**Geared DC motor for belt axes, wired ready to fit**

**Who and why**
- Machine builders buy complete belt axes from us. They lose hours matching motor, gearing, pulley, switches and wiring.
- They want one geared DC servo motor with its belt pulley, position feedback, two travel signals and cable harness.

**Performance**
- 48 V DC, 150 W continuous supply; two-wire four-quadrant amplifier, 20 A peak
- 2.1 N m continuous, 15 N m peak, about 396 rpm at the output
- Side load at the belt: 420 N steady, 1,310 N at peak torque; 200 N axial push toward the motor
- Belt position resolved to 0.005 mm
- Even motion at creep speed, stop-start both ways
- The axis is horizontal and needn't hold without power

**Fits into**
- Bracket: 32 mm bore, four M5 screws on a 44 mm circle. The drive enters from behind, so all that lies ahead must pass the bore.
- AT3 belt, 20 mm wide, centred 18.25 mm ahead of the bracket face; its teeth bear 790 N
- Front plate with a 30 mm bore, centred 38.5 mm ahead, free for use
- Switch brackets with M8 holes, 24 V inputs
- Cabinet wall with an M20 x 1.5 threaded hole, 0.6 m along the cable route

**Limits**
- 55 mm ahead of the bracket face, 210 mm behind it
- 30 mm from the axis on three sides, 60 mm on the cable side, without cables
- 2 kg with harness
- IP54 to IEC 60529, 40 °C, metal bracket

**Business**
- 800 a year
- Works cost €550; tooling €15,000 in all

**Maker**
- We have turning, milling, grinding, gear cutting, sheet metal, plastics moulding and assembly. Suppliers do castings, forgings, sintering, heat treatment, plating, coils and electronics.

The designer's answer:

### What the belt does to the shaft

The pull sets the pulley. With 24 teeth of 3 mm pitch, the pitch radius is 72 / 2π = 11.46 mm, and 15 N m pulls 15 / 0.01146 = 1,309 N. One tooth fewer would exceed 1,310 N. The flanges are 26 mm across and pass the 32 mm bore.

Two 12 x 28 x 8 bearings stand in the gearhead's front, centred 2 and 13 mm behind the bracket face. If they carried the belt alone, the front one would see 1,310 x 31.25 / 11 = 3,720 N, above the static rating of about 2.4 kN for that size. A third bearing, 10 x 30 x 9, therefore sits in the front plate's bore. The belt runs midway between it and the front gearhead bearing, so each takes about 655 N while the play in the rear bearing lets the shaft tilt. If all three were rigid and exactly in line, the front gearhead bearing would take about 1,560 N, still below its static rating.

The 12 mm shaft then bends with 655 N x 20.25 mm = 13.3 N m. At the keyway that is about 100 MPa; notch and torsion raise it to about 240 MPa. Stainless steel 420 tempered to 800 MPa bears about 350 MPa reversed; that temper has yet to be specified.

### Choices that set the layout

| Question | Taken | Rejected | Why it loses |
|---|---|---|---|
| Belt support | Bearing in the front plate | Overhung pulley | 3,720 N on the front bearing |
| Reduction | Two planetary stages | One stage | With a ring of 60 teeth, 15:1 needs a sun of about 4 teeth |
| Rotor | Coreless winding | Slotted iron | Slots pull toward the magnet and disturb creep speed |
| Feedback | 500 lines on the motor shaft | The same disc on the output | 72 / 2,000 = 0.036 mm, not 0.005 |
| Housings | Cut from bar and block | Die-cast | The dies would use up the tooling budget |

### From 20 A to 15 N m

The winding gives 62 mN m/A. Without gears, 15 N m would need 242 A. The stages have suns of 18 and 24 teeth in one common ring of 60: (1 + 60/18) x (1 + 60/24) = 15.17.

I assume 83 % efficiency, still to be tested.

- **Peak:** 20 x 0.062 x 15.17 x 0.83 = 15.6 N m.
- **Continuous:** 3.2 A gives 2.5 N m. The rated 2.1 N m needs 2.7 A.
- **Speed:** 396 rpm is 6,006 rpm at the motor. That needs 39 V of back-EMF plus 3.2 V across 1.2 ohm, within 48 V. At 20 A the winding alone takes 24 V, so the full peak torque is there only up to about 240 rpm. At 120 °C it takes 33 V, which leaves about 150 rpm.

At peak each second-stage pin carries 15 / (3 x 0.0126) = 397 N, and each tooth contact half of that. On about 10.5 mm of full tooth width at module 0.6, bending is near 95 MPa if the planets share evenly. The zirconia pins, 5 mm thick and loaded 6.1 mm from the carrier, see about 200 MPa.

The first carrier has no bearing. Its planets centre it, and thrust washers limit its end play. Ring reaction goes to the flanges through the tie screws' clamp. If that slips, one 3 mm dowel takes 15 / 0.02225 = 674 N, or 95 MPa in shear.

An M5 end screw clamps outboard bearing, pulley and both output bearings against a shaft collar with about 6 kN. Friction there holds 6,000 x 0.1 x 0.007 = 4.2 N m, so reversals at the rated torque don't work the key; peaks do load it. A circlip behind the front bearing takes the axial push.

### A motor that shuts its own magnetic circuit

The 24 mm magnet stands still inside the winding, and a steel tube outside returns its flux. There is 0.4 mm of air on each side of the winding. The tube's wall is 5.2 mm. Half of the 0.84 mWb passes each side, which gives 1.5 T over the 55.5 mm of thick wall and 2.0 T if only the magnet's 40 mm carried it. A thinner wall would saturate.

The brushes must line up with the poles. One pin keys the magnet and another the tube. A tongue on the brush cover enters the same keyway, which lies over the middle of a pole, where the wall carries no flux.

### Position, switches and cables

The disc gives 500 x 4 x 15.17 = 30,333 counts per output turn, or 0.0024 mm of belt. The brush terminals are potted where they pass the rear shield, which keeps graphite dust from the optics.

Two M8 inductive sensors give home and end of travel. Motor and encoder cables leave by separate glands on one side. The bundle runs about 0.74 m to an M20 fitting whose rubber insert has a hole for each cable.

Bearings, ceramic pins, magnet, winding, commutator, brushes, optical reader, sensors and glands are bought.

### Making 800 a year

| Pieces | Material | Process and what it asks |
|---|---|---|
| Front, rear and motor flanges, rear shield, disc hub | Aluminium 6061-T6 | Turned; fits that must align are cut in one chucking |
| Housing, lid | Aluminium 6061-T6 | Milled; wide pocket corners |
| Ring gear | 42CrMo4 | Turned, broached; one tooth form right through |
| Carriers | 42CrMo4 | Turned; pin holes reamed in one set-up |
| Planets, sun, pinion | 16MnCr5 | Hobbed, case-hardened, fits ground |
| Shafts | Stainless steel 420 | Turned, ground |
| Motor tube | Steel S355 | Turned, keyway broached, ends rolled in |
| Pulley | Aluminium 7075-T6 | Cut from toothed bar, so its flanges are separate |
| Pulley flanges, spacer, magnet sleeve | 11SMnPb30 | Turned |
| Winding disc, brush cover, brush cap | PPS-GF40 | Injection moulded with draft |
| Thrust washers; brush terminals | Spring steel; brass C260 | Laser-cut |
| Brush springs | Spring steel | Coiled |
| Gasket | NBR | Die-cut |
| Encoder board | FR4 | Etched and soldered |

Only three small pieces need moulds.

### Building and opening it

The order is driven by the pinion. Its press fit may need close to 7 kN by estimate, too much for the small motor bearings. It goes on while the motor's back is open, with the shaft's rear shoulder on a hollow anvil. Then come brush holder, rear shield and rear bearing, and the tube's ends are rolled in.

The output shaft, with its carrier pressed on, goes into the front flange, followed by pulley and outboard bearing. Ring, planets and first carrier stack in from behind, the motor enters mesh, and four long screws close the gearhead. The encoder is built on last. Its lid comes off with four screws, and a notch takes a blade.

### Against the brief

- **2.1 N m, 396 rpm:** met by calculation; heating to be tested.
- **15 N m peak:** not shown at the output shaft: the 15.6 N m rests on the assumed 83 %, and a magnet 70 K warmer, about 8 % weaker, leaves 14.4 N m, so a winding with more turns has to be worked out; missed above about 240 rpm cold and 150 rpm hot, and missed through the given belt, which bears only 790 N, or 9 N m. With it the amplifier is set to 11 A; for braking, where gear losses add to the pull, to 7.9 A (7.9 x 0.062 x 15.17 / 0.83 = 9.0 N m). Both currents rest on the assumed 83 % and must be checked against the losses measured in driving and in braking, before a belt goes on. The controller knows from the encoder when the motor brakes, and switches the limit; one that can't keeps to 7.9 A throughout, which leaves 7.9 x 0.062 x 15.17 x 0.83 = 6.2 N m for driving. To the buyer: is a peak of 9 N m enough? 15 N m within 790 N takes a 38 mm pulley, too big for the bore, and at 396 rpm it takes 63 V cold and about 70 V hot.
- **48 V, 150 W:** met; 2.7 A x 48 V = 130 W at rated torque.
- **420 N and 1,310 N at the belt, 200 N axial:** the axial push is met, since a bearing as small and light as the front gearhead one may take a quarter of its static rating, about 600 N, that way. The belt loads are met only with the front plate in line: once the play is used up, each 0.01 mm off adds about 340 N to that bearing's 1,560 N, and it bears 2,400 N. The plate's alignment must be agreed with the buyer.
- **0.005 mm:** met at 0.0024 mm as resolution. On reversal the second stage's 0.06 mm of tooth play alone shifts the belt by 0.06 x 11.46 / 12.6 = 0.055 mm, unseen by the encoder. If the buyer needs 0.005 mm both ways, the axis must get a scale of its own.
- **Creep motion:** to be tested.
- **Bracket, belt, front plate, M8 and M20 interfaces:** met; the largest piece ahead of the pilot is 30 mm across.
- **Length:** met; 50 mm ahead, 191 mm behind.
- **Width:** met; 26 mm from the axis, 52 mm over the glands.
- **Cable route:** met, about 0.74 m.
- **2 kg:** met by estimate at 1.7 kg.
- **IP54:** to be tested; the gearhead's spigot joints and its face against the motor have no seal rings. Liquid sealant closes them at assembly; the faces clamped by the tie screws stay dry, since their grip holds the ring. At the shaft only the bearings' own seals keep water out; if they leak, a shaft seal must be added.
- **40 °C:** to be tested; I expect the encoder housing below 85 °C, and the reader bears 100 °C. Metal that hot burns a hand, so the housing carries a hot-surface sign, as is usual on servo motors, and the fitting instructions, still to be written, must keep the drive out of reach.
- **€550 and €15,000:** not costed; both must be worked out before release. Bar stock, three small moulds and a shared ring broach serve both.

Trade-offs: there is no brake, so the belt is free without power. The rolled tube shuts the brushes in, so a worn motor is replaced whole. The brush cap has 0.2 mm of room behind it, so its gate must be trimmed flush.

### The peak torque is still open

15 N m can't go through the given belt, and the model that follows has no remedy for it. If 9 N m isn't enough, the bore, the belt, the winding and the supply voltage have to be worked out anew. The buyer's answer holds up the release.

design.py (build123d, millimetres) builds the pieces and their assembly, and ends with product, the parts list, where each made piece names the folder of its shop programs. Part 1 of 3:

FILE: design.py
"""Geared DC servo drive: 40 mm coreless motor, 52 mm two-stage planetary gearhead, encoder, pulley and harness."""

import math

from build123d import *


# The drive lies along y, its mounting face at y = 0. A size that ends in _AT is a distance behind that face.
# Pieces on the axis are built along their own z, front face first; their x is the drive's, their y points down.

# Fits, on the diameter
SLIP = 0.03  # spigots, and planets on their pins
KEYED_FIT = 0.01  # h6; the pulley's flanges close its bore by 0.02, so that it grips at both ends
PRESS = 0.04
PRESS_GROUND = 0.02
PRESS_H7 = 0.05  # the output carrier and the pulley's flanges, in H7 bores
PRESS_TUBE = 0.05  # aluminium plugs in the motor tube
PIN_FIT = 0.02  # bought pins in holes from an undersize reamer
BEARING_FIT, MOTOR_FIT, SEAT_FIT = 0.005, 0.003, 0.01  # k5 on the output and on the motor shaft; M7 or H7
BOND, CLOSE_BOND = 0.06, 0.04  # room for adhesive
FLOAT = 0.1  # end play
LEAD_IN = 0.5
BREAK = 0.3
DRAFT, MOULD_R = 0.5, 0.5

M3, M3_CLOSE, M3_CLEAR, M3_SINK = 3, 3.2, 3.4, 6.9
M3_SUNK_HEAD = (6.72, 1.86, 2)  # ISO 10642: head, its height, key
M2_5, M2_5_CLEAR = 2.5, 2.7
M5 = 5
PITCH = {M2_5: 0.45, M3: 0.5, M5: 0.8}
CAP_HEAD = {M2_5: (4.5, 2), M3: (5.5, 2.5), M5: (8.5, 4)}  # ISO 4762: head, key
OUTPUT_BEARING = (12, 28, 8)  # 6001-2RS
MOTOR_BEARING = (6, 19, 6)  # 626-2RS C3
OUTBOARD_BEARING, SEAL_GROOVE_R = (10, 30, 9), 0.4  # 6200-2RS
MOTOR_CLIP = dict(groove=5.7, slot=0.8, thick=0.7, lug=2.7, back=1.3, hole=1.2, gap=1.5)  # DIN 471 6 x 0.7
BORE_CLIP = dict(groove=29.4, slot=1.3, thick=1.2, lug=4.8, back=2.9, hole=2, gap=5.4)  # DIN 472 28 x 1.2
OUTPUT_SHIM, MOTOR_SHIM, PULLEY_SHIM = (12, 18, 1.5), (6, 12, 0.5), (10, 16, 1)  # DIN 988
WAVE_WASHER = (15.3, 18.6, 0.25, 1)  # for a 626: 1.9 high when free, 25 N at 1
END_WASHER = (5.3, 15, 2)  # DIN 7349 M5
KEY_W, KEY_L, KEY_SHAFT_DEPTH, KEY_HUB_DEPTH = 4, 20, 2.5, 1.8  # DIN 6885 A
DOWEL_D, RING_DOWEL_L, HOUSING_DOWEL_L = 3, 8, 10  # ISO 8734
DOWEL_ROOM = 3.1
TIMING_PIN, TIMING_PIN_DEPTH, TIMING_SLOT = (2, 6), 3.5, 2.1  # ISO 8745

# Gearhead
GEAR_D = 52
AXIS_Z = GEAR_D / 2
FRONT_L, BAND_L, REAR_L = 22, 18, 23
PILOT_D, PILOT_L = 32, 3
MOUNT_CIRCLE, TIE_CIRCLE, TIE_ANGLE, TIE_HEAD_ROOM = 44, 44.5, 45, 5.8
MOUNT_DEPTH, TIE_L, TIE_HEAD_DEPTH, TIE_DEPTH = 10, 45, 3.2, 10
RING_DOWEL_ANGLE, RING_DOWEL_DEPTH = 67.5, 5
SPIGOT_D, FRONT_SPIGOT_L, REAR_SPIGOT_L = 39.5, 2, 13
LIP_D, LIP_L = 25, 1
SPACER_D, SPACER_BORE, SPACER_L = 16.5, 12.1, 3
COLLAR_L = 1
GEAR_ROOM_D, REAR_WALL = 36, 5

# Gears, DIN 867: 13/3 x 7/2 = 91/6
MODULE, PRESSURE_ANGLE, BACKLASH, CASE_DEPTH = 0.6, 20, 0.03, 0.15
RING_TEETH, RING_TIP_D = 60, 35
PINION_TEETH, FIRST_PLANET_TEETH, FIRST_WIDTH = 18, 21, 8
SUN_TEETH, SECOND_PLANET_TEETH, SECOND_WIDTH = 24, 18, 12
PLANET_ANGLES = (-90, 30, 150)
FIRST_PIN, SECOND_PIN = (4, 14), (5, 20)  # zirconia; the planets run on them in grease
CARRIER_D, FIRST_CARRIER_L, OUTPUT_CARRIER_L = 34, 6, 8
SUN_SHANK_D, CARRIER_SEAT_D = 10, 14
PINION_BORE, PINION_L = 5, 9
SHAFT_GAP = 1  # the sun stays clear of both shafts: its carrier meets a thrust washer after 0.3 either way
STAGE_WASHER, INPUT_WASHER = (16, 34, 0.5), (13, 39.2, 0.5)

FIRST_ORBIT = MODULE * (PINION_TEETH + FIRST_PLANET_TEETH) / 2
SECOND_ORBIT = MODULE * (SUN_TEETH + SECOND_PLANET_TEETH) / 2
FIRST_RATIO, SECOND_RATIO = 1 + RING_TEETH / PINION_TEETH, 1 + RING_TEETH / SUN_TEETH
FRONT_BEARING_AT = LIP_L - PILOT_L
SPACER_AT = FRONT_BEARING_AT + OUTPUT_BEARING[2]
REAR_BEARING_AT = SPACER_AT + SPACER_L
OUTPUT_CARRIER_AT = REAR_BEARING_AT + OUTPUT_BEARING[2] + COLLAR_L
SECOND_PLANET_AT = OUTPUT_CARRIER_AT + OUTPUT_CARRIER_L + FLOAT
STAGE_WASHER_AT = SECOND_PLANET_AT + SECOND_WIDTH + FLOAT
FIRST_CARRIER_AT = STAGE_WASHER_AT + STAGE_WASHER[2] + FLOAT
SUN_AT = OUTPUT_CARRIER_AT + OUTPUT_CARRIER_L + SHAFT_GAP
SUN_WIDTH = FIRST_CARRIER_AT - SUN_AT
FIRST_PLANET_AT = FIRST_CARRIER_AT + FIRST_CARRIER_L + FLOAT
PINION_AT = FIRST_PLANET_AT + FLOAT
SUN_SHANK_L = PINION_AT - SHAFT_GAP - FIRST_CARRIER_AT
RING_AT, RING_L = FRONT_L - FRONT_SPIGOT_L, FRONT_SPIGOT_L + BAND_L + REAR_SPIGOT_L
REAR_AT = FRONT_L + BAND_L
MOTOR_AT = REAR_AT + REAR_L

# Pulley for an AT3 belt (ISO 17396), 20 wide. The belt is the machine's: its teeth bear 790 N, or 9 N m, so with it the amplifier is set to 11 A, and for braking to 7.9 A.
# The end screw (5 N m, 6 kN) clamps outboard bearing, shims, pulley and both output bearings against the shaft's collar.
PULLEY_D = 22.5
BELT_PITCH, PULLEY_TEETH = 3, 24
GROOVE_DEPTH, GROOVE_FLOOR, GROOVE_ANGLE = 1, 1.5, 25  # straight flanks without their small radii
PULLEY_L = 29.5
PULLEY_SEAT_D = 19
GUIDE_D, GUIDE_L, GUIDE_FLARE = 26, 4, 0.5
OUTPUT_D, JOURNAL_D = OUTPUT_BEARING[0], OUTBOARD_BEARING[0]
CLAMP_GAP = 0.4  # the pulley's seat and the journal end short of what they carry
END_SCREW_L, END_THREAD_L = 12, 13
PULLEY_AT = FRONT_BEARING_AT - OUTPUT_SHIM[2] - PULLEY_L
JOURNAL_L = PULLEY_SHIM[2] + OUTBOARD_BEARING[2]
OUTBOARD_AT = PULLEY_AT - JOURNAL_L
OUTPUT_SHAFT_AT = OUTBOARD_AT + CLAMP_GAP
KEY_AT = PULLEY_AT + PULLEY_L / 2

# The skew winding has 13 coils of 23 turns of 0.425 wire: 62 mN m/A, 1.2 ohm.
MOTOR_D, TUBE_L, SHIELD_L = 40, 71, 10
TUBE_GAP = 0.2  # so that the motor screws clamp the flange's own face
CRIMP_D, CRIMP_L = 35, 2  # the tube's ends are rolled in behind both plugs
PLUG_D, FRONT_PLUG_L, REAR_PLUG_L = 36, 8, 6
MOTOR_PILOT_D, MOTOR_PILOT_L, SHIELD_PILOT_D, SHIELD_PILOT_L, SHIELD_SEAT_L = 23, 2, 22, 3, 7.5
MOTOR_CIRCLE, MOTOR_SCREW_ANGLE, MOTOR_SCREW_L = 29, 45, 12
RELIEF_D, RELIEF_L, BOSS_D, BOSS_L = 16, 1, 23, 4
SLEEVE_D, SLEEVE_BORE, SLEEVE_COLLAR_D, SLEEVE_COLLAR_L, SLEEVE_KNURL = 12, 8.8, 16, 1, (4, 6.5)
MAGNET_D, MAGNET_L, MAGNET_SLOT_L = 24, 40, 2
AIR_GAP, WINDING_T, WINDING_L = 0.4, 2, 52
POLE_ANGLE, MAGNET_PIN_R, TUBE_PIN_R, KEYWAY_R = 90, 9.5, 16.1, 17.3  # poles, timing pins, the tube's keyway and the brushes lie in one plane
DISC_SEAT_L, DISC_SHOULDER, DISC_WALL, DISC_HUB_D, DISC_GAP, KNURL_D = 7, 1, 2, 12.5, 0.8, 8.5
COMMUTATOR_D, COMMUTATOR_L, BARS, BAR_GAP, RISER_D, RISER_L, TAP_W, TAP_T = 12, 11.5, 13, 0.3, 15, 1.2, 1.2, 0.4
SHAFT_D, CORE_D, CORE_BREAK = MOTOR_BEARING[0], 8, 0.2  # the core's ends are the shoulders of both bearings
BRUSH_W, BRUSH_L, BRUSH_BACK, BRUSH_PEG_L, BRUSH_WEAR = 4, 7, 11.2, 1, 2.3
PIGTAIL_D, PIGTAIL_R, PIGTAIL_LEGS, PIGTAIL_BEND = 0.8, 10.2, (2, 4), 2.5
HOLD_D, HOLD_R, HOLD_BACK = 1.2, 9.5, 0.4  # two 1 mm wires hold the brushes back until they are over the commutator
SPRING_D, SPRING_WIRE, SPRING_COILS, SPRING_FITTED, SPRING_FREE, SPRING_SEAT_L = 3.6, 0.3, 3.5, 3.5, 7, 1.5
TAB_W, TAB_T, FOOT_W, TIP_W, EYE_D, TERMINAL_L = 2.8, 0.8, 4, 1.6, 1, 35
TERMINAL_R, TERMINAL_ANGLES, TERMINAL_WINDOW, POST = 14.3, (150, 210), 2.4, (3, 6.2)
INSULATOR, INSULATOR_HOLE = (3, 4, 7), 4.2
COVER_ROOM_D, COVER_WALL, COVER_RIB, COVER_HOLE, COVER_PLAY = 32, 1.5, 1.5, 13.5, 0.2
LUG_W, LUG_L, TONGUE_L = 3, 2, 2.5  # the lug keys the brush cover to the shield, the tongue to the tube
GASKET_T, GASKET_SQUEEZED = 1, 0.8  # the shield's pilot bottoms in the housing and sets the squeeze
SHIELD_CIRCLE, SHIELD_ANGLES, SHIELD_SCREW_L = 28, (60, 120, 240, 300), 12
NOTCH_ANGLE, NOTCH_L = -48, 5.5

WINDING_BORE = MAGNET_D + 2 * AIR_GAP
WINDING_D = WINDING_BORE + 2 * WINDING_T
TUBE_BORE = WINDING_D + 2 * AIR_GAP
DISC_L = DISC_SEAT_L + DISC_SHOULDER
NOTCH_R = (MOTOR_D - DOWEL_D) / 2
SPRING_SEAT_R = BRUSH_BACK + SPRING_FITTED
MOTOR_FLANGE_AT = MOTOR_AT - MOTOR_PILOT_L
CORE_AT = MOTOR_FLANGE_AT + MOTOR_BEARING[2]
SLEEVE_AT = CORE_AT + RELIEF_L
SLEEVE_SEAT_L = MOTOR_AT + FRONT_PLUG_L + BOSS_L - SLEEVE_AT
MAGNET_AT = SLEEVE_AT + SLEEVE_SEAT_L + SLEEVE_COLLAR_L
DISC_AT = MAGNET_AT + MAGNET_L + DISC_GAP
COMMUTATOR_AT = DISC_AT + DISC_L
TUBE_AT = MOTOR_AT + TUBE_GAP
SHIELD_AT = TUBE_AT + TUBE_L - REAR_PLUG_L
CHANNEL_W, CHANNEL_L = BRUSH_W + COVER_PLAY, BRUSH_L + COVER_PLAY
SEAT_LEDGE = (CHANNEL_L - SPRING_D - COVER_PLAY) / 2
CAP_AT = SHIELD_AT + CHANNEL_L
COVER_ROOM_L = CHANNEL_L + COVER_WALL + COVER_PLAY
SHIELD_FACE_AT = TUBE_AT + TUBE_L + SHIELD_L
SHIELD_END_AT = SHIELD_FACE_AT + SHIELD_PILOT_L
WAVE_WASHER_AT = SHIELD_END_AT - SHIELD_SEAT_L
SHIELD_BEARING_AT = WAVE_WASHER_AT + WAVE_WASHER[3]
HOUSING_AT = SHIELD_FACE_AT + GASKET_SQUEEZED
PILOT_SEAT_L = SHIELD_END_AT - HOUSING_AT

# Encoder housing; it stands out on the side of the glands
HOUSING_W, HOUSING_H, HOUSING_L, HOUSING_R = 55, 40, 41, 4
WALL, GLAND_WALL, FLOOR, POCKET_R, GLAND_SIDE_R, SHAFT_HOLE = 2.5, 5, 5, 12, 8, 15
LID_L = 5  # it bears metal on metal
LID_SPIGOT_L, LID_RIM, LID_PLAY, LID_ROOM = 4.4, 3, 0.1, 2
PRY_D, PRY_L, PRY_DEPTH = 6, 4, 1.5  # a notch in the lid's lower edge takes a blade
HEAT_SIGN = (25, 0.2)  # a triangle's side, thickness
CORD_D, CORD_ROOM, CORD_GROOVE_W = 1.5, 1.2, 2  # O-ring 44 x 1.5, squeezed by a fifth
LID_SCREW_L, LID_THREAD_L, LID_HEAD_ROOM, LID_HEAD_DEPTH = 40, 10, 5.8, 3
GLAND_PITCH = 1.5
MOTOR_GLAND = dict(thread=16, entry=5, flats=17, body=4, high=17, cable=6.5)  # M16 x 1.5, EN 62444
ENCODER_GLAND = dict(thread=12, entry=5, flats=14, body=3.5, high=14, cable=5.5)  # M12 x 1.5, EN 62444
MOTOR_GLAND_PLACE, ENCODER_GLAND_PLACE = (27, 5), (12.5, -6.5)  # behind the housing's face, above the axis

LEFT, RIGHT = -HOUSING_H / 2, HOUSING_W - HOUSING_H / 2
CORNERS = [(x, side * (HOUSING_H / 2 - HOUSING_R)) for x in (LEFT + HOUSING_R, RIGHT - HOUSING_R) for side in (-1, 1)]
FLOOR_AT = HOUSING_AT + FLOOR
LID_AT = HOUSING_AT + HOUSING_L

# Encoder: a HEDS-9140 with bent leads, on a wheel of 11 mm optical radius
OPTICAL_R, CODE_DISC, TRACK_HIGH = 11, (9, 25.4, 0.2), 4.4
HUB_D, HUB_SEAT_D, HUB_FIT, HUB_L, HUB_SPIGOT_L = 12, 4, 0.02, 6.5, 1.5
SET_SCREW_L, FLAT_DEPTH, FLAT_L = 4, 0.4, 4
READER_NOSE, READER_DEEP, READER_W, READER_L, READER_CORNER, READER_SLOT = 2.2, 15.2, 26.7, 10.2, 3, (13.6, 1.8)
READER_HOLE_OUT, READER_HOLE_PITCH, READER_SCREW_L = 3.8, 21, 16
PEG_OUT, PEG_PITCH, PEG, PEG_HIGH, PEG_RECESS = 0.9, 17.3, (2.38, 4.76), 0.6, (2.43, 2.2)  # 3/32 x 3/16 inch dowels
READER_PIN_OUT, READER_PINS, READER_PITCH, PIN_W, PIN_HOLE = 1.2, 5, 2.54, 0.6, 1
BOARD_X, BOARD_W, BOARD_T, BOARD_R, TERMINAL_HOLE = (-15.5, 26.8), 28, 1.6, 7, 2.1
SOCKET_PLACE, POLES, POLE_PITCH, POLE_D, POLE_HOLE = (-0.5, 9.5), 8, 2, 0.5, 0.75  # JST PH
SOCKET, PLUG_HIGH = (4.5, 17.9, 6), 8
POWER_X, POWER_PITCH, POWER_CONTACT_D, CONTACT_GRIP, POWER_PIN_D, POWER_HOLE = -7.5, 5, 2, 0.01, 1.6, 1.8  # XT30
POWER_SOCKET, POWER_KEY, POWER_WALL, POWER_DEPTH, POWER_GRIP, POWER_CUP = (5.2, 10.2, 10.7), 1.5, 0.6, 6, 3.4, (2.8, 3)

CODE_DISC_AT = FLOOR_AT + TRACK_HIGH - CODE_DISC[2] / 2
HUB_AT = CODE_DISC_AT + CODE_DISC[2] - HUB_SPIGOT_L  # the hub stands on a shoulder of the shaft
SHAFT_L = HUB_AT + HUB_L - BREAK - PINION_AT
SET_SCREW_AT = HUB_AT + (HUB_SPIGOT_L + HUB_L) / 2
SET_SCREW_ANGLE = math.degrees(math.atan2(-ENCODER_GLAND_PLACE[1], RIGHT - GLAND_WALL / 2))  # the key reaches it through the gland's hole
READER_X = (OPTICAL_R - READER_NOSE, OPTICAL_R - READER_NOSE + READER_DEEP)
READER_HOLES = [(OPTICAL_R + READER_HOLE_OUT, side * READER_HOLE_PITCH / 2) for side in (-1, 1)]
PEG_PLACES = [(OPTICAL_R + PEG_OUT, side * PEG_PITCH / 2) for side in (-1, 1)]
BOARD_AT = FLOOR_AT + READER_L
BOARD_TOP_AT = BOARD_AT + BOARD_T
READER_PIN_PLACES = [(READER_X[1] + READER_PIN_OUT, READER_PITCH * (k - (READER_PINS - 1) / 2)) for k in range(READER_PINS)]
POLE_OFFSETS = [POLE_PITCH * (k - (POLES - 1) / 2) for k in range(POLES)]
POLE_PLACES = [(SOCKET_PLACE[0] + offset, SOCKET_PLACE[1]) for offset in POLE_OFFSETS]
POWER_OFFSETS = [(0, side * POWER_PITCH / 2) for side in (1, -1)]
POWER_PLACES = [(POWER_X, y) for _, y in POWER_OFFSETS]

# Harness
MOTOR_CABLE_D, ENCODER_CABLE_D, SENSOR_LEAD_D = MOTOR_GLAND["cable"], ENCODER_GLAND["cable"], 2.8
POWER_CORE_D, SIGNAL_CORE_D, JACKET_END = 2, 1, 2  # the jackets end inside their glands
# A cable's place in the bundle's section, and in the bulkhead's insert, where 0.8 of rubber or more parts it from the next
MOTOR_LAY, ENCODER_LAY = ((-2.75, 0), (-3.3, -0.5)), ((3.25, 0), (3.5, -0.5))
SENSOR_LAYS = (((0.75, 3.35), (1.5, 4.3)), ((-1.8, 4.55), (-2.1, 4.85)))
FAN_L = 20
BUNDLE = [(103, 142, 10), (126, 127, 8), (144, 110, 8), (162, 69, 8), (165, 32, 8), (153, 3, 8), (128, -17, 8), (89, -32, 8), (54, -22, 8),
          (34, 10, 8), (30, 45, 8), (37, 87, 12), (52, 108, 17), (76, 121, 24), (96, 133, 28), (111, 151, 30), (123, 163, 30), (138, 168, 28),
          (152, 164, 25), (163, 153, 22), (175, 133, 17), (191, 114, 14), (210, 91, 10), (227, 65, 8), (240, 42, 9), (247, 26, 11), (249, 13, 13), (244, 0, 14)]
BUNDLE_TWIST = [(0, 140), (90, 90), (200, 60), (260, 60), (320, 120), (420, 180)]  # mm along it, degrees
WRAP_BORE, WRAP_T, WRAP_PITCH, WRAP_GAP = 12.6, 0.7, 9.5, 0.7
WRAPS = dict(First=(25, 92), Second=(101, 202), Third=(318, 418), Fourth=(450, 554), Fifth=(607, 740))  # from, to along the bundle
TIES, TIE_W, TIE_T, TIE_HEAD = (2, 566), 2.5, 1, (5, 4.7, 3.6)
BULKHEAD_HEADING = -129
BULKHEAD = dict(thread=20, entry=6, bore=16, collar_d=26, collar=3, neck=22, neck_l=9, ring=23.5, ring_l=5, squeeze=0.8, nut=25, nut_l=12)  # M20 x 1.5
INSERT = dict(length=12, squeeze=1.2, seat=14, seat_l=2, take_up=1.5)  # the nut presses it onto its seat, and it closes on the cables
SENSOR_D, SENSOR_FACE, SENSOR_HEADING, NUT_FLATS, NUT_L = 8, 1, -18, 13, 4  # M8 x 1, EN 60947-5-2
SENSOR_WASHER = (8.4, 15, 0.8)  # DIN 6797 J; its inner teeth are left out
LONG_SENSOR, SHORT_SENSOR = dict(length=44, nuts=19, start=(214, 148)), dict(length=30, nuts=15, start=(224, 163))
SLEEVE_T, SLEEVE_L = 0.5, 19
FLAG_T, CABLE_FLAG, SMALL_FLAG, SENSOR_FLAG = 0.3, (11, 20), (10, 9), (13, 26)  # width, length
FERRULE = (3.4, 6, 1.7, 6)  # DIN 46228-4, 1 mm2; collar and barrel: diameter, length
MARKER = (SIGNAL_CORE_D, 2.6, 10)
ENCODER_TAIL, MOTOR_TAIL = [(213, -30, 16), (202, -32, 18), (183, -32, 17)], [(213, -35, 11), (200, -37, 7), (181, -38, 5)]
ENCODER_CORES = {  # colour: its way from the end of the jacket
    "white": [(165, -39, 11), (151, -50, 10), (139, -58, 10), (139, -68, 7), (147, -79, 3), (159, -89, 1)],
    "brown": [(166, -39, 9), (152, -51, 6), (143, -58, 5), (136, -60, 5)],
    "green": [(166, -36, 16), (155, -44, 17), (149, -54, 16), (146, -69, 12), (141, -79, 9), (138, -89, 6), (141, -100, 3), (150, -117, 1)],
    "yellow": [(167, -34, 17), (152, -38, 21), (140, -44, 18), (127, -50, 14), (116, -53, 10)],
    "grey": [(162, -37, 13), (146, -42, 13), (135, -48, 16), (128, -50, 22), (124, -49, 30)],
    "pink": [(168, -37, 13), (156, -45, 13), (142, -53, 14), (137, -63, 13), (142, -71, 8), (155, -74, 1)],
    "blue": [(167, -32, 20), (155, -35, 25), (142, -40, 24), (130, -46, 17), (122, -53, 8)],
    "red": [(174, -28, 22), (167, -28, 30), (154, -33, 33), (144, -41, 29), (138, -45, 22)],
}
SCREEN_CORE = [(163, -38, 9), (145, -50, 7), (132, -64, 5), (121, -78, 2), (113, -80, 3), (109, -76, 5), (109, -70, 8)]
MOTOR_CORES = [[(163, -41, 6), (143, -45, 9), (130, -48, 12), (116, -53, 13), (106, -55, 14)], [(164, -42, 3), (145, -47, 4), (127, -52, 4), (116, -57, 4)]]
SENSOR_BRANCHES = [[(196, 150, 3), (185, 143, 2), (179, 127, 2), (173, 111, 2), (169, 92, 4)], [(209, 170, 5), (197, 171, 3), (188, 162, 2), (182, 146, 2), (176, 128, 2), (170, 112, 2), (166, 94, 5)]]
SENSOR_TAILS = [[(214, -30, 7), (199, -29, 2), (180, -29, 2), (160, -38, 2)], [(214, -33, 5), (199, -32, 2), (180, -32, 2), (162, -41, 2)]]
SENSOR_CORES = [
    [("brown", [(149, -48, 2), (138, -51, 3), (132, -50, 6)]), ("blue", [(140, -48, 1), (127, -56, 1), (115, -62, 2)]), ("black", [(139, -50, 1), (118, -59, 1), (109, -72, 1), (108, -88, 1)])],
    [("brown", [(142, -44, 1), (130, -46, 1), (122, -49, 2)]), ("blue", [(156, -53, 1), (149, -60, 1), (140, -61, 2), (132, -56, 4)]), ("black", [(152, -51, 1), (142, -55, 1), (125, -54, 1)])],
]


def polar(radius, angle):
    return radius * math.cos(math.radians(angle)), radius * math.sin(math.radians(angle))


def stepped(steps, inward):
    """The line (diameter, z) of turned steps, each (diameter, length, chamfer at its front, chamfer at its rear)."""
    line, z = [], 0
    for d, length, front, rear in steps:
        line += [(d - 2 * inward * front, z), (d, z + front)] if front else [(d, z)]
        z += length
        line += [(d, z - rear), (d - 2 * inward * rear, z)] if rear else [(d, z)]
    return line


def outside(*steps):
    return stepped(steps, 1)


def inside(*steps):
    return stepped(steps, -1)


def half_section(outer, inner=None):
    inner = inner or [(0, 0), (0, outer[-1][1])]
    with BuildSketch(Plane.XZ) as section:
        Polygon(*[(d / 2, z) for d, z in outer + inner[::-1]], align=None)
    return section.sketch


def tooth_flank(count, module, thinned, low, high):
    """(radius, degrees from the tooth's middle) at the foot, middle and top of an involute flank."""
    pitch_r = module * count / 2
    base_r = pitch_r * math.cos(math.radians(PRESSURE_ANGLE))

    def involute(r):
        roll = math.acos(base_r / r)
        return math.tan(roll) - roll

    half = (math.pi * module / 2 - thinned) / (2 * pitch_r) + involute(pitch_r)
    foot = max(low, base_r)
    return [(r, math.degrees(half - involute(r))) for r in (foot, (foot + high) / 2, high)]


def teeth(count, module, thinned, root_d, tip_d, root_round=0.25):
    """A toothed outline, one tooth on +x."""
    low, step = root_d / 2 + root_round * module, 360 / count
    flank = tooth_flank(count, module, thinned, low, tip_d / 2)
    (foot_r, foot), (tip_r, tip) = flank[0], flank[-1]
    with BuildSketch() as outline:
        with BuildLine():
            for middle in (k * step for k in range(count)):
                for side in (-1, 1):
                    ThreePointArc(*[polar(r, middle + side * a) for r, a in flank])
                    if foot_r > low + 0.01:
                        Line(polar(low, middle + side * foot), polar(foot_r, middle + side * foot))
                ThreePointArc(*[polar(tip_r, middle + a) for a in (-tip, 0, tip)])
                start = low if foot_r > low + 0.01 else foot_r
                ThreePointArc(polar(start, middle + foot), polar(root_d / 2, middle + step / 2), polar(start, middle + step - foot))
        make_face()
    return outline.sketch


def tip_diameter(count):
    return MODULE * (count + 2)


def spur(count):
    return teeth(count, MODULE, BACKLASH, MODULE * (count - 2.5), tip_diameter(count))


# Gearhead

FRONT_OUT = outside((PILOT_D - SLIP, PILOT_L, LEAD_IN, 0), (GEAR_D, FRONT_L, BREAK, BREAK))
FRONT_SEAT_L = REAR_BEARING_AT + OUTPUT_BEARING[2] - FRONT_BEARING_AT
FRONT_RECESS_L = FRONT_SPIGOT_L + 2 * FLOAT
FRONT_IN = inside((LIP_D, LIP_L, 0, 0), (OUTPUT_BEARING[1] - SEAT_FIT, FRONT_SEAT_L, 0, LEAD_IN),
                  (GEAR_ROOM_D, FRONT_L + PILOT_L - LIP_L - FRONT_SEAT_L - FRONT_RECESS_L, 0, 0), (SPIGOT_D, FRONT_RECESS_L, 0, BREAK))
MOUNT_HOLES = [polar(MOUNT_CIRCLE / 2, 90 * k) for k in range(4)]
TIE_HOLES = [polar(TIE_CIRCLE / 2, TIE_ANGLE + 90 * k) for k in range(4)]
RING_DOWEL = polar(TIE_CIRCLE / 2, RING_DOWEL_ANGLE)
UP, DOWN = (Align.CENTER, Align.CENTER, Align.MIN), (Align.CENTER, Align.CENTER, Align.MAX)


def tap_drill_depth(size, depth):
    return depth + 4 * PITCH[size]


def make_front_flange():
    with BuildPart() as flange:
        revolve(half_section(FRONT_OUT, FRONT_IN), Axis.Z)
        with Locations((0, 0, SPACER_AT + PILOT_L)):
            Cylinder(BORE_CLIP["groove"] / 2, BORE_CLIP["slot"], align=UP, mode=Mode.SUBTRACT)
        with Locations(*[(x, y, PILOT_L) for x, y in MOUNT_HOLES]):
            Cylinder(M5 / 2, MOUNT_DEPTH, align=UP, mode=Mode.SUBTRACT)
            Cylinder((M5 - PITCH[M5]) / 2, tap_drill_depth(M5, MOUNT_DEPTH), align=UP, mode=Mode.SUBTRACT)
        with Locations(*[(x, y, PILOT_L) for x, y in TIE_HOLES]):
            Cylinder(TIE_HEAD_ROOM / 2, TIE_HEAD_DEPTH, align=UP, mode=Mode.SUBTRACT)
            Cylinder(M3_CLOSE / 2, FRONT_L, align=UP, mode=Mode.SUBTRACT)
        with Locations((*RING_DOWEL, PILOT_L + FRONT_L)):
            Hole(DOWEL_ROOM / 2, RING_DOWEL_DEPTH)
    return flange.part


RING_OUT = outside((SPIGOT_D - SLIP, FRONT_SPIGOT_L, BREAK, 0), (GEAR_D, BAND_L, BREAK, BREAK), (SPIGOT_D - SLIP, REAR_SPIGOT_L, 0, BREAK))
RING_IN = inside((RING_TIP_D, RING_L, BREAK, BREAK))
RING_ROOT_D = MODULE * (RING_TEETH + 2.5)


def make_ring_gear():
    with BuildPart() as ring:
        revolve(half_section(RING_OUT, RING_IN), Axis.Z)
        extrude(teeth(RING_TEETH, MODULE, -BACKLASH, RING_TIP_D - MODULE / 2, RING_ROOT_D, root_round=0), RING_L, mode=Mode.SUBTRACT)
        with Locations(*TIE_HOLES):
            Hole(M3_CLOSE / 2)
        with Locations(RING_DOWEL):
            Hole((DOWEL_D - PIN_FIT) / 2)
    return ring.part


REAR_RECESS_L = REAR_SPIGOT_L + INPUT_WASHER[2] + FLOAT
REAR_OUT = outside((GEAR_D, REAR_L, BREAK, 2 * BREAK))
MOTOR_SEAT_L = MOTOR_PILOT_L + FLOAT  # the lip ahead of it keeps the motor's front bearing in
REAR_IN = inside((SPIGOT_D, REAR_RECESS_L, BREAK, 0), (GEAR_ROOM_D, REAR_L - REAR_RECESS_L - REAR_WALL, 0, 0),
                 (RELIEF_D, REAR_WALL - MOTOR_SEAT_L, 0, 0), (MOTOR_PILOT_D, MOTOR_SEAT_L, 0, BREAK))
MOTOR_HOLES = [polar(MOTOR_CIRCLE / 2, MOTOR_SCREW_ANGLE + 90 * k) for k in range(4)]


def make_rear_flange():
    with BuildPart() as flange:
        revolve(half_section(REAR_OUT, REAR_IN), Axis.Z)
        with Locations(*TIE_HOLES):
            Cylinder(M3 / 2, TIE_DEPTH, align=UP, mode=Mode.SUBTRACT)
            Cylinder((M3 - PITCH[M3]) / 2, tap_drill_depth(M3, TIE_DEPTH), align=UP, mode=Mode.SUBTRACT)
        with Locations(RING_DOWEL):
            Cylinder(DOWEL_ROOM / 2, RING_DOWEL_DEPTH, align=UP, mode=Mode.SUBTRACT)
        with Locations(*MOTOR_HOLES):
            Hole(M3_CLEAR / 2)
    return flange.part


OUTPUT_OUT = outside((JOURNAL_D + BEARING_FIT, JOURNAL_L, LEAD_IN, 0), (OUTPUT_D - KEYED_FIT, FRONT_BEARING_AT - OUTPUT_SHAFT_AT - JOURNAL_L, BREAK, 0),
                     (OUTPUT_D + BEARING_FIT, OUTPUT_CARRIER_AT - COLLAR_L - FRONT_BEARING_AT, 0, 0), (SPACER_D, COLLAR_L, 0, 0),
                     (CARRIER_SEAT_D + PRESS_H7, OUTPUT_CARRIER_L, 0, LEAD_IN))


def make_output_shaft():
    with BuildPart() as shaft:
        revolve(half_section(OUTPUT_OUT), Axis.Z)
        with BuildSketch(Plane.XZ.offset(OUTPUT_D / 2 - KEY_SHAFT_DEPTH)):
            with Locations((0, KEY_AT - OUTPUT_SHAFT_AT)):
                SlotOverall(KEY_L, KEY_W, rotation=90)
        extrude(amount=KEY_W, mode=Mode.SUBTRACT)
        Cylinder(M5 / 2, END_THREAD_L, align=UP, mode=Mode.SUBTRACT)
        Cylinder((M5 - PITCH[M5]) / 2, tap_drill_depth(M5, END_THREAD_L), align=UP, mode=Mode.SUBTRACT)
        Cone(M5 / 2 + BREAK, M5 / 2, BREAK, align=UP, mode=Mode.SUBTRACT)
    return shaft.part


SPACER_OUT, SPACER_IN = outside((SPACER_D, SPACER_L, BREAK, BREAK)), inside((SPACER_BORE, SPACER_L, BREAK, BREAK))


def make_bearing_spacer():
    with BuildPart() as spacer:
        revolve(half_section(SPACER_OUT, SPACER_IN), Axis.Z)
    return spacer.part


def carrier_lines(length, bore):
    return outside((CARRIER_D, length, BREAK, BREAK)), inside((bore, length, LEAD_IN, BREAK))


def pin_places(orbit):
    return [polar(orbit, angle) for angle in PLANET_ANGLES]


def carrier(length, bore, orbit, pin):
    with BuildPart() as plate:
        revolve(half_section(*carrier_lines(length, bore)), Axis.Z)
        with Locations(*pin_places(orbit)):
            Hole((pin[0] - PIN_FIT) / 2)
    return plate.part


def make_output_carrier():
    return carrier(OUTPUT_CARRIER_L, CARRIER_SEAT_D, SECOND_ORBIT, SECOND_PIN)


def make_first_carrier():
    return carrier(FIRST_CARRIER_L, SUN_SHANK_D, FIRST_ORBIT, FIRST_PIN)


def gear_lines(count, width, bore):
    return outside((tip_diameter(count), width, BREAK, BREAK)), inside((bore, width, BREAK, BREAK))


def bored_gear(count, width, bore):
    with BuildPart() as gear:
        revolve(half_section(*gear_lines(count, width, bore)), Axis.Z)
        with BuildSketch():
            Circle(tip_diameter(count))
            add(spur(count), mode=Mode.SUBTRACT)
        extrude(amount=width, mode=Mode.SUBTRACT)
    return gear.part


def make_first_planet():
    return bored_gear(FIRST_PLANET_TEETH, FIRST_WIDTH, FIRST_PIN[0] + SLIP)


def make_second_planet():
    return bored_gear(SECOND_PLANET_TEETH, SECOND_WIDTH, SECOND_PIN[0] + SLIP)


def make_motor_pinion():
    return bored_gear(PINION_TEETH, PINION_L, PINION_BORE)


SUN_OUT = outside((tip_diameter(SUN_TEETH), SUN_WIDTH, BREAK, BREAK), (SUN_SHANK_D + PRESS, SUN_SHANK_L, 0, LEAD_IN))


def make_sun_gear():
    with BuildPart() as sun:
        revolve(half_section(SUN_OUT), Axis.Z)
        with BuildSketch():
            Circle(tip_diameter(SUN_TEETH))
            add(spur(SUN_TEETH), mode=Mode.SUBTRACT)
        extrude(amount=SUN_WIDTH, mode=Mode.SUBTRACT)
    return sun.part


def ring(bore, diameter, length):
    with BuildPart() as plain:
        with BuildSketch():
            Circle(diameter / 2)
            Circle(bore / 2, mode=Mode.SUBTRACT)
        extrude(amount=length)
    return plain.part


def make_stage_washer():
    return ring(*STAGE_WASHER)


def make_input_washer():
    return ring(*INPUT_WASHER)


# Pulley

PULLEY_OUT = outside((PULLEY_SEAT_D + PRESS_H7, GUIDE_L, BREAK, 0), (PULLEY_D, PULLEY_L - 2 * GUIDE_L, 0, 0), (PULLEY_SEAT_D + PRESS_H7, GUIDE_L, 0, BREAK))
PULLEY_IN = inside((OUTPUT_D, PULLEY_L, LEAD_IN, LEAD_IN))
GROOVE_MOUTH = GROOVE_FLOOR + 2 * GROOVE_DEPTH * math.tan(math.radians(GROOVE_ANGLE))
PULLEY_GROOVE = [(PULLEY_D / 2, -GROOVE_MOUTH / 2), (PULLEY_D / 2, GROOVE_MOUTH / 2), (PULLEY_D / 2 - GROOVE_DEPTH, GROOVE_FLOOR / 2), (PULLEY_D / 2 - GROOVE_DEPTH, -GROOVE_FLOOR / 2)]


def make_pulley():
    with BuildPart() as pulley:
        revolve(half_section(PULLEY_OUT, PULLEY_IN), Axis.Z)
        with BuildSketch(Plane.XY.offset(GUIDE_L)):
            with PolarLocations(0, PULLEY_TEETH):
                Polygon(*PULLEY_GROOVE, align=None)
        extrude(amount=PULLEY_L - 2 * GUIDE_L, mode=Mode.SUBTRACT)
        Box(OUTPUT_D / 2 + KEY_HUB_DEPTH, KEY_W, PULLEY_L, align=(Align.MIN, Align.CENTER, Align.MIN), mode=Mode.SUBTRACT)
    return pulley.part


GUIDE_OUT = [(PULLEY_D, 0), (GUIDE_D, GUIDE_FLARE), (GUIDE_D, GUIDE_L - BREAK), (GUIDE_D - 2 * BREAK, GUIDE_L)]
GUIDE_IN = inside((PULLEY_SEAT_D, GUIDE_L, BREAK, BREAK))


def make_pulley_flange():
    with BuildPart() as flange:
        revolve(half_section(GUIDE_OUT, GUIDE_IN), Axis.Z)
    return flange.part


# Motor

FRONT_TUBE_SEAT_L, TUBE_SEAT_L = FRONT_PLUG_L - TUBE_GAP, REAR_PLUG_L + COVER_WALL + COVER_PLAY
TUBE_OUT = outside((MOTOR_D, TUBE_L, BREAK, BREAK))
TUBE_IN = inside((PLUG_D, FRONT_TUBE_SEAT_L, BREAK, 0), (TUBE_BORE, TUBE_L - FRONT_TUBE_SEAT_L - TUBE_SEAT_L, 0, 0), (PLUG_D, TUBE_SEAT_L, 0, BREAK))


def crimped(line):
    """A line of the tube, with both its ends rolled in."""
    line = [*line[:2], (line[1][0], CRIMP_L), *line[2:-2], (line[-2][0], TUBE_L - CRIMP_L), *line[-2:]]
    return [(d - (PLUG_D - CRIMP_D) * max(1 - min(z, TUBE_L - z) / CRIMP_L, 0), z) for d, z in line]


def motor_tube(outer, inner):
    """Its keyway lies over the middle of a pole, where the wall carries no flux."""
    with BuildPart() as tube:
        revolve(half_section(outer, inner), Axis.Z)
        Box(KEYWAY_R, TIMING_SLOT, TUBE_L, align=(Align.MIN, Align.CENTER, Align.MIN), mode=Mode.SUBTRACT)
    return tube.part


def make_motor_tube():
    return motor_tube(crimped(TUBE_OUT), crimped(TUBE_IN))


MOTOR_FLANGE_OUT = outside((MOTOR_PILOT_D - SLIP, MOTOR_PILOT_L, BREAK, 0), (CRIMP_D, TUBE_GAP + CRIMP_L, BREAK, 0),
                           (PLUG_D + PRESS_TUBE, FRONT_TUBE_SEAT_L - CRIMP_L, 0, BREAK), (BOSS_D, BOSS_L, 0, BREAK))
# H7: the tube closes this seat by 0.015 at most, and the bearing goes in after it
MOTOR_FLANGE_IN = inside((MOTOR_BEARING[1] + SEAT_FIT, MOTOR_BEARING[2], BREAK, 0), (RELIEF_D, RELIEF_L, 0, 0), (SLEEVE_D, SLEEVE_SEAT_L, 0, LEAD_IN))
TIMING_HOLES = [(*polar(MAGNET_PIN_R, POLE_ANGLE), MOTOR_PILOT_L + FRONT_PLUG_L + BOSS_L), (*polar(TUBE_PIN_R, POLE_ANGLE), MOTOR_PILOT_L + FRONT_PLUG_L)]


def make_motor_flange():
    with BuildPart() as flange:
        revolve(half_section(MOTOR_FLANGE_OUT, MOTOR_FLANGE_IN), Axis.Z)
        with Locations(*MOTOR_HOLES):
            Hole(M3 / 2)
        with Locations(*TIMING_HOLES):
            Hole(TIMING_PIN[0] / 2, TIMING_PIN_DEPTH)
    return flange.part


SLEEVE_OUT = outside((SLEEVE_D + PRESS, SLEEVE_SEAT_L, LEAD_IN, 0), (SLEEVE_COLLAR_D, SLEEVE_COLLAR_L, 0, 0), (SLEEVE_D - BOND, MAGNET_L, 0, LEAD_IN))
SLEEVE_IN = inside((SLEEVE_BORE, SLEEVE_OUT[-1][1], LEAD_IN, LEAD_IN))


def make_magnet_sleeve():
    with BuildPart() as sleeve:
        revolve(half_section(SLEEVE_OUT, SLEEVE_IN), Axis.Z)
    return sleeve.part


def make_magnet():
    """It comes magnetised along x; a slot at its north pole takes a timing pin."""
    with BuildPart() as magnet:
        revolve(half_section(outside((MAGNET_D, MAGNET_L, LEAD_IN, LEAD_IN)), inside((SLEEVE_D, MAGNET_L, LEAD_IN, LEAD_IN))), Axis.Z)
        Box(MAGNET_D / 2, TIMING_SLOT, MAGNET_SLOT_L, align=(Align.MIN, Align.CENTER, Align.MIN), mode=Mode.SUBTRACT)
    return magnet.part


def make_winding():
    """Baked on a mandrel, which sizes its bore and squares its end."""
    return ring(WINDING_BORE, WINDING_D, WINDING_L)  # its turns are drawn as one tube


KNURL_Z = DISC_AT - PINION_AT
SHAFT_OUT = outside((PINION_BORE + PRESS_GROUND, PINION_L, LEAD_IN, 0), (SHAFT_D + MOTOR_FIT, CORE_AT - PINION_AT - PINION_L, CORE_BREAK / 2, 0),
                    (CORE_D + PRESS_GROUND, DISC_AT - CORE_AT, CORE_BREAK, 0), (KNURL_D, DISC_L, 0, 0), (CORE_D + PRESS_GROUND, SHIELD_BEARING_AT - COMMUTATOR_AT, 0, CORE_BREAK),
                    (SHAFT_D + MOTOR_FIT, HUB_AT - SHIELD_BEARING_AT, 0, BREAK), (HUB_SEAT_D - HUB_FIT, HUB_L - BREAK, 0, BREAK))
MOTOR_SHIMS_AT = (MOTOR_FLANGE_AT - MOTOR_SHIM[2], SHIELD_BEARING_AT + MOTOR_BEARING[2])
MOTOR_CLIPS_AT = (MOTOR_SHIMS_AT[0] - MOTOR_CLIP["thick"], MOTOR_SHIMS_AT[1] + MOTOR_SHIM[2])  # they keep the inner rings on their shoulders
SHAFT_GROOVES = (MOTOR_CLIPS_AT[0] - PINION_AT, MOTOR_CLIPS_AT[1] + MOTOR_CLIP["thick"] - MOTOR_CLIP["slot"] - PINION_AT)
FLAT_R = HUB_SEAT_D / 2 - FLAT_DEPTH


def make_motor_shaft():
    with BuildPart() as shaft:
        revolve(half_section(SHAFT_OUT), Axis.Z)
        with BuildSketch(*[Plane.XY.offset(z) for z in SHAFT_GROOVES]):
            Circle(SHAFT_D)
            Circle(MOTOR_CLIP["groove"] / 2, mode=Mode.SUBTRACT)
        extrude(amount=MOTOR_CLIP["slot"], mode=Mode.SUBTRACT)
        with Locations((FLAT_R, 0, SHAFT_L)):
            Box(HUB_SEAT_D, HUB_SEAT_D, FLAT_L, align=(Align.MIN, Align.CENTER, Align.MAX), mode=Mode.SUBTRACT)
    return shaft.part


DISC_OUT = outside((WINDING_BORE - CLOSE_BOND, DISC_SEAT_L, BREAK, 0), (WINDING_BORE + 2 * DISC_SHOULDER, DISC_SHOULDER, 0, 0))


def winding_disc(outer):
    with BuildPart() as disc:
        revolve(half_section(outer, inside((KNURL_D, DISC_L, 0, 0))), Axis.Z)
        with BuildSketch():
            Circle(WINDING_BORE / 2 - DISC_WALL)
            Circle(DISC_HUB_D / 2, mode=Mode.SUBTRACT)
        extrude(amount=DISC_L - DISC_WALL, taper=2 * DRAFT, mode=Mode.SUBTRACT)
        fillet(disc.faces().filter_by(Plane.XY).sort_by_distance((0, 0, DISC_L - DISC_WALL))[1].edges(), MOULD_R)
    return disc.part


def make_winding_disc():
    """Moulded round the shaft's knurl; then the winding's seat and shoulder are turned true to the shaft."""
    return winding_disc(DISC_OUT)


def make_commutator():
    """13 bars on a phenolic core; a tap runs from each bar over the disc's shoulder to the winding."""
    tap_end = WINDING_D / 2 - 2 * FLOAT
    with BuildPart() as commutator:
        revolve(half_section(outside((RISER_D, RISER_L, 0, 0), (COMMUTATOR_D, COMMUTATOR_L - RISER_L, 0, LEAD_IN)), inside((CORE_D, COMMUTATOR_L, BREAK, BREAK))), Axis.Z)
        with BuildSketch():
            with PolarLocations(tap_end, BARS):
                Rectangle(tap_end - COMMUTATOR_D / 2, TAP_W, align=(Align.MAX, Align.CENTER))
        extrude(amount=TAP_T)
        with BuildSketch():
            with PolarLocations(tap_end, BARS):
                Rectangle(TAP_T, TAP_W, align=(Align.MAX, Align.CENTER))
        extrude(amount=-DISC_SHOULDER)
        with BuildSketch():
            with PolarLocations(COMMUTATOR_D / 2 - 2 * BAR_GAP, BARS, 180 / BARS):
                Rectangle(RISER_D / 4, BAR_GAP, align=(Align.MIN, Align.CENTER))
        extrude(amount=COMMUTATOR_L, mode=Mode.SUBTRACT)
    return commutator.part


def make_rotor_potting():
    """Resin over the taps and their joints; it ties the winding's end to the disc and the commutator."""
    with BuildPart() as resin:
        with Locations((0, 0, -DISC_SHOULDER)):
            add(ring(DISC_OUT[-1][0], WINDING_D, DISC_SHOULDER))
        add(ring(RISER_D, WINDING_D, RISER_L))
        add(make_commutator(), mode=Mode.SUBTRACT)
    return resin.part


TERMINAL_PLACES = [polar(TERMINAL_R, angle) for angle in TERMINAL_ANGLES]
TERMINAL_SEATS = [Location((*place, 0), angle) for place, angle in zip(TERMINAL_PLACES, TERMINAL_ANGLES)]
HOLD_PLACES = [(CHANNEL_W / 2, side * HOLD_R) for side in (1, -1)]

def make_brush_cover():
    """Brushes, springs and terminals drop in from its open back, and the cap shuts them in."""
    rim_r, body_r, top = (PLUG_D - COVER_PLAY) / 2, (COVER_ROOM_D - COVER_PLAY) / 2, COVER_WALL + CHANNEL_L
    floor = Plane.XY.offset(COVER_WALL)
    with BuildPart() as cover:
        Cylinder(rim_r, COVER_WALL, align=UP)
        with BuildSketch(floor):
            Circle(body_r)
        extrude(amount=CHANNEL_L, taper=DRAFT)
        with BuildSketch(floor) as pockets:  # each pigtail has a pocket of its own
            Circle(body_r - COVER_RIB)
            Circle(COVER_HOLE / 2 + COVER_RIB, mode=Mode.SUBTRACT)
            Rectangle(CHANNEL_W + 2 * COVER_RIB, PLUG_D, mode=Mode.SUBTRACT)
            Rectangle(PLUG_D, COVER_RIB, align=(Align.MAX, Align.CENTER), mode=Mode.SUBTRACT)
            fillet(pockets.vertices(), COVER_RIB)
            with Locations(*TERMINAL_SEATS):  # and each terminal a post
                Rectangle(*POST, mode=Mode.SUBTRACT)
        extrude(amount=CHANNEL_L, taper=-DRAFT, mode=Mode.SUBTRACT)
        floors = cover.faces().filter_by(Plane.XY).group_by(Axis.Z)[1]
        fillet([edge for face in floors if not face.inner_wires() for edge in face.edges()], MOULD_R)
        with BuildSketch(floor):  # the post's slot, open toward the pigtail
            with Locations(*TERMINAL_SEATS):
                Rectangle(TAB_T + COVER_PLAY, FOOT_W + COVER_PLAY)
                Rectangle(TERMINAL_WINDOW, TERMINAL_WINDOW, align=(Align.MAX, Align.CENTER))
        extrude(amount=CHANNEL_L, taper=-DRAFT, mode=Mode.SUBTRACT)
        with BuildSketch(floor):  # the lug
            with Locations((body_r - COVER_RIB / 2, 0)):
                Rectangle(LUG_W, LUG_W, align=(Align.MIN, Align.CENTER))
            Circle(rim_r, mode=Mode.INTERSECT)
        extrude(amount=LUG_L)
        with BuildSketch():  # the tongue
            with PolarLocations(TUBE_PIN_R, 1, POLE_ANGLE):
                Rectangle(TIMING_PIN[0], TIMING_SLOT - COVER_PLAY)
        extrude(amount=-TONGUE_L, taper=4 * DRAFT)
        with BuildSketch(floor):  # one channel for both brushes, with grooves for the hold-back wires
            Rectangle(CHANNEL_W, 2 * (SPRING_SEAT_R - SPRING_SEAT_L))
            with Locations(*HOLD_PLACES):
                Circle(HOLD_D / 2)
        extrude(amount=CHANNEL_L, taper=-DRAFT, mode=Mode.SUBTRACT)
        with BuildSketch(floor.offset(SEAT_LEDGE)):  # the springs' seats
            Rectangle(CHANNEL_W - FLOAT, 2 * SPRING_SEAT_R)
        extrude(amount=CHANNEL_L, taper=-DRAFT, mode=Mode.SUBTRACT)
        with BuildSketch(Plane.XY.offset(top - LEAD_IN)):  # the channel's lead-in
            Rectangle(CHANNEL_W - FLOAT, 2 * SPRING_SEAT_R)
        extrude(amount=LEAD_IN, taper=-30, mode=Mode.SUBTRACT)
        with BuildSketch(floor.offset(BRUSH_L / 2 - PIGTAIL_D)):  # a pigtail's slot, whose inner end stops the worn brush
            with Locations(*[(-CHANNEL_W / 2 - COVER_RIB / 2, side * (PIGTAIL_R - (BRUSH_WEAR - HOLD_BACK - COVER_PLAY) / 2)) for side in (1, -1)]):
                Rectangle(2 * COVER_RIB, BRUSH_WEAR + PIGTAIL_D + HOLD_BACK + COVER_PLAY)
        extrude(amount=CHANNEL_L, taper=-DRAFT, mode=Mode.SUBTRACT)
        with BuildSketch():
            Circle(COVER_HOLE / 2)
        extrude(amount=top, taper=-DRAFT, mode=Mode.SUBTRACT)
    return cover.part


def make_brush_cap():
    with BuildPart() as cap:
        with BuildSketch():
            Circle((COVER_ROOM_D - COVER_PLAY) / 2)
            Circle(COVER_HOLE / 2, mode=Mode.SUBTRACT)
            with Locations(*TERMINAL_SEATS):
                Rectangle(TAB_T + COVER_PLAY, TAB_W + COVER_PLAY, mode=Mode.SUBTRACT)
            with Locations(*HOLD_PLACES):
                Circle(HOLD_D / 2, mode=Mode.SUBTRACT)
        extrude(amount=COVER_WALL)
        with BuildSketch():  # two lugs locate it in the channel and close the springs' seats
            with Locations(*[(0, side * (SPRING_SEAT_R - SPRING_SEAT_L / 2)) for side in (1, -1)]):
                Rectangle(BRUSH_W, SPRING_SEAT_L - FLOAT)
        extrude(amount=-SEAT_LEDGE, taper=4 * DRAFT)
    return cap.part


def make_brush():
    """It lies along +y from the motor's axis; a peg on its back grips the spring, and a groove in its side takes the hold-back wire."""
    with BuildPart() as brush:
        Box(BRUSH_W, BRUSH_BACK, BRUSH_L, align=(Align.CENTER, Align.MIN, Align.CENTER))
        Hole(COMMUTATOR_D / 2)
        with Locations((CHANNEL_W / 2, HOLD_R - HOLD_BACK)):
            Hole(HOLD_D / 2)
        with BuildSketch(Plane((0, BRUSH_BACK, 0), z_dir=(0, 1, 0))):
            Circle((SPRING_D + PRESS) / 2 - SPRING_WIRE)
        extrude(amount=BRUSH_PEG_L)
        chamfer(brush.faces().sort_by(Axis.Y)[-1].edges(), BREAK)
    return brush.part


def make_brush_pigtail():
    """A soft copper braid from the brush's side to the terminal's eye. Its S gives the slack for the brush's wear."""
    start, eye_r = (-BRUSH_W / 2, PIGTAIL_R), TERMINAL_R + TAB_T / 2
    with BuildPart() as pigtail:
        with BuildLine():
            FilletPolyline(start, (start[0] - PIGTAIL_LEGS[0], PIGTAIL_R), *[polar(r, TERMINAL_ANGLES[0]) for r in (eye_r - PIGTAIL_LEGS[1], eye_r)], radius=PIGTAIL_BEND)
        with BuildSketch(Plane(start, z_dir=(-1, 0, 0))):
            Circle(PIGTAIL_D / 2)
        sweep()
    return pigtail.part


def make_brush_spring():
    return ring(SPRING_D - 2 * SPRING_WIRE, SPRING_D, SPRING_FITTED)


TIP_Z = BOARD_AT - LEAD_IN - SHIELD_AT
TERMINAL_HALF = [(FOOT_W / 2 - LEAD_IN, 0), (FOOT_W / 2, LEAD_IN), (FOOT_W / 2, BRUSH_L), (TAB_W / 2, BRUSH_L), (TAB_W / 2, TIP_Z - LEAD_IN), (TIP_W / 2, TIP_Z),
                 (TIP_W / 2, TERMINAL_L - TAB_T), (TIP_W / 2 - BREAK, TERMINAL_L)]
TERMINAL_OUTLINE = TERMINAL_HALF + [(-x, y) for x, y in TERMINAL_HALF[::-1]]


def make_brush_terminal():
    """Its foot has an eye for the pigtail; its tip is soldered into the board."""
    with BuildPart() as terminal:
        with BuildSketch():
            Polygon(*TERMINAL_OUTLINE, align=None)
            with Locations((0, BRUSH_L / 2)):
                Circle(EYE_D / 2, mode=Mode.SUBTRACT)
        extrude(amount=TAB_T)
    return terminal.part


def make_terminal_potting():
    """Resin fills the shield's hole round the terminal, and keeps the brushes' dust from the encoder."""
    with BuildPart() as resin:
        with BuildSketch():
            Circle(INSULATOR_HOLE / 2)
            Rectangle(TAB_T, TAB_W, mode=Mode.SUBTRACT)
        extrude(amount=SHIELD_FACE_AT - CAP_AT - COVER_WALL)
    return resin.part


SHIELD_WHOLE_L = SHIELD_END_AT - SHIELD_AT
SHIELD_OUT = outside((PLUG_D + PRESS_TUBE, REAR_PLUG_L, BREAK, 0), (MOTOR_D, SHIELD_L, BREAK, 0), (SHIELD_PILOT_D - SLIP, SHIELD_PILOT_L, 0, BREAK))
SHIELD_IN = inside((COVER_ROOM_D, COVER_ROOM_L, BREAK, 0), (RELIEF_D, SHIELD_WHOLE_L - COVER_ROOM_L - SHIELD_SEAT_L, 0, 0), (MOTOR_BEARING[1] + SEAT_FIT, SHIELD_SEAT_L, 0, BREAK))  # H7: this bearing slides
SHIELD_HOLES = [polar(SHIELD_CIRCLE / 2, angle) for angle in SHIELD_ANGLES]


def notch():
    """Open to the rim, for the dowel that clocks the housing."""
    with BuildSketch() as slot:
        with PolarLocations(NOTCH_R + DOWEL_D / 2, 1, NOTCH_ANGLE):
            SlotCenterToCenter(DOWEL_D, DOWEL_ROOM)
    return slot.sketch


def make_rear_shield():
    with BuildPart() as shield:
        revolve(half_section(SHIELD_OUT, SHIELD_IN), Axis.Z)
        with BuildSketch(Plane.XY.offset(REAR_PLUG_L)):
            Circle(MOTOR_D / 2)
            Circle(CRIMP_D / 2, mode=Mode.SUBTRACT)
        extrude(amount=-CRIMP_L, mode=Mode.SUBTRACT)
        Box(MOTOR_D / 2, LUG_W + COVER_PLAY, LUG_L + COVER_PLAY, align=(Align.MIN, Align.CENTER, Align.MIN), mode=Mode.SUBTRACT)
        with Locations(*[(x, y, SHIELD_WHOLE_L) for x, y in SHIELD_HOLES]):
            Hole(M3 / 2, SHIELD_WHOLE_L - COVER_ROOM_L)
        with Locations(*[(x, y, SHIELD_WHOLE_L) for x, y in TERMINAL_PLACES]):
            Hole(INSULATOR_HOLE / 2, SHIELD_WHOLE_L - COVER_ROOM_L + LEAD_IN)
        with BuildSketch(Plane.XY.offset(SHIELD_FACE_AT - SHIELD_AT)):
            add(notch())
        extrude(amount=-NOTCH_L, mode=Mode.SUBTRACT)
    return shield.part


def make_motor_gasket():
    with BuildPart() as gasket:
        with BuildSketch():
            Circle(MOTOR_D / 2)
            Circle(SHIELD_PILOT_D / 2, mode=Mode.SUBTRACT)
            with Locations(*SHIELD_HOLES):
                Circle(M3_CLOSE / 2, mode=Mode.SUBTRACT)
            with Locations(*TERMINAL_PLACES):
                Circle(INSULATOR_HOLE / 2, mode=Mode.SUBTRACT)
            add(notch(), mode=Mode.SUBTRACT)
        extrude(amount=GASKET_T)
    return gasket.part


# Encoder housing

HOUSING_SIZES = (LEFT, -HOUSING_H / 2, RIGHT, HOUSING_H / 2, HOUSING_R, HOUSING_R)
HOUSING_DOWEL = polar(NOTCH_R, NOTCH_ANGLE)
GLAND_HOLES = [(MOTOR_GLAND["thread"], *MOTOR_GLAND_PLACE), (ENCODER_GLAND["thread"], *ENCODER_GLAND_PLACE)]


def housing_outline():
    with BuildSketch() as outline:
        with Locations(((LEFT + RIGHT) / 2, 0)):
            RectangleRounded(HOUSING_W, HOUSING_H, HOUSING_R)
    return outline.sketch


def pocket_sizes(play=0.0):
    """Left, low, right and high side, then the corner radius on the left and on the right."""
    half = HOUSING_H / 2 - WALL - play
    return LEFT + WALL + play, -half, RIGHT - GLAND_WALL - play, half, POCKET_R - play, GLAND_SIDE_R - play


def pocket_outline(play=0.0):
    left, low, right, high, left_r, right_r = pocket_sizes(play)
    with BuildSketch() as outline:
        with Locations((left, 0)):
            Rectangle(right - left, high - low, align=(Align.MIN, Align.CENTER))
        fillet(outline.vertices().group_by(Axis.X)[0], left_r)
        fillet(outline.vertices().group_by(Axis.X)[-1], right_r)
    return outline.sketch
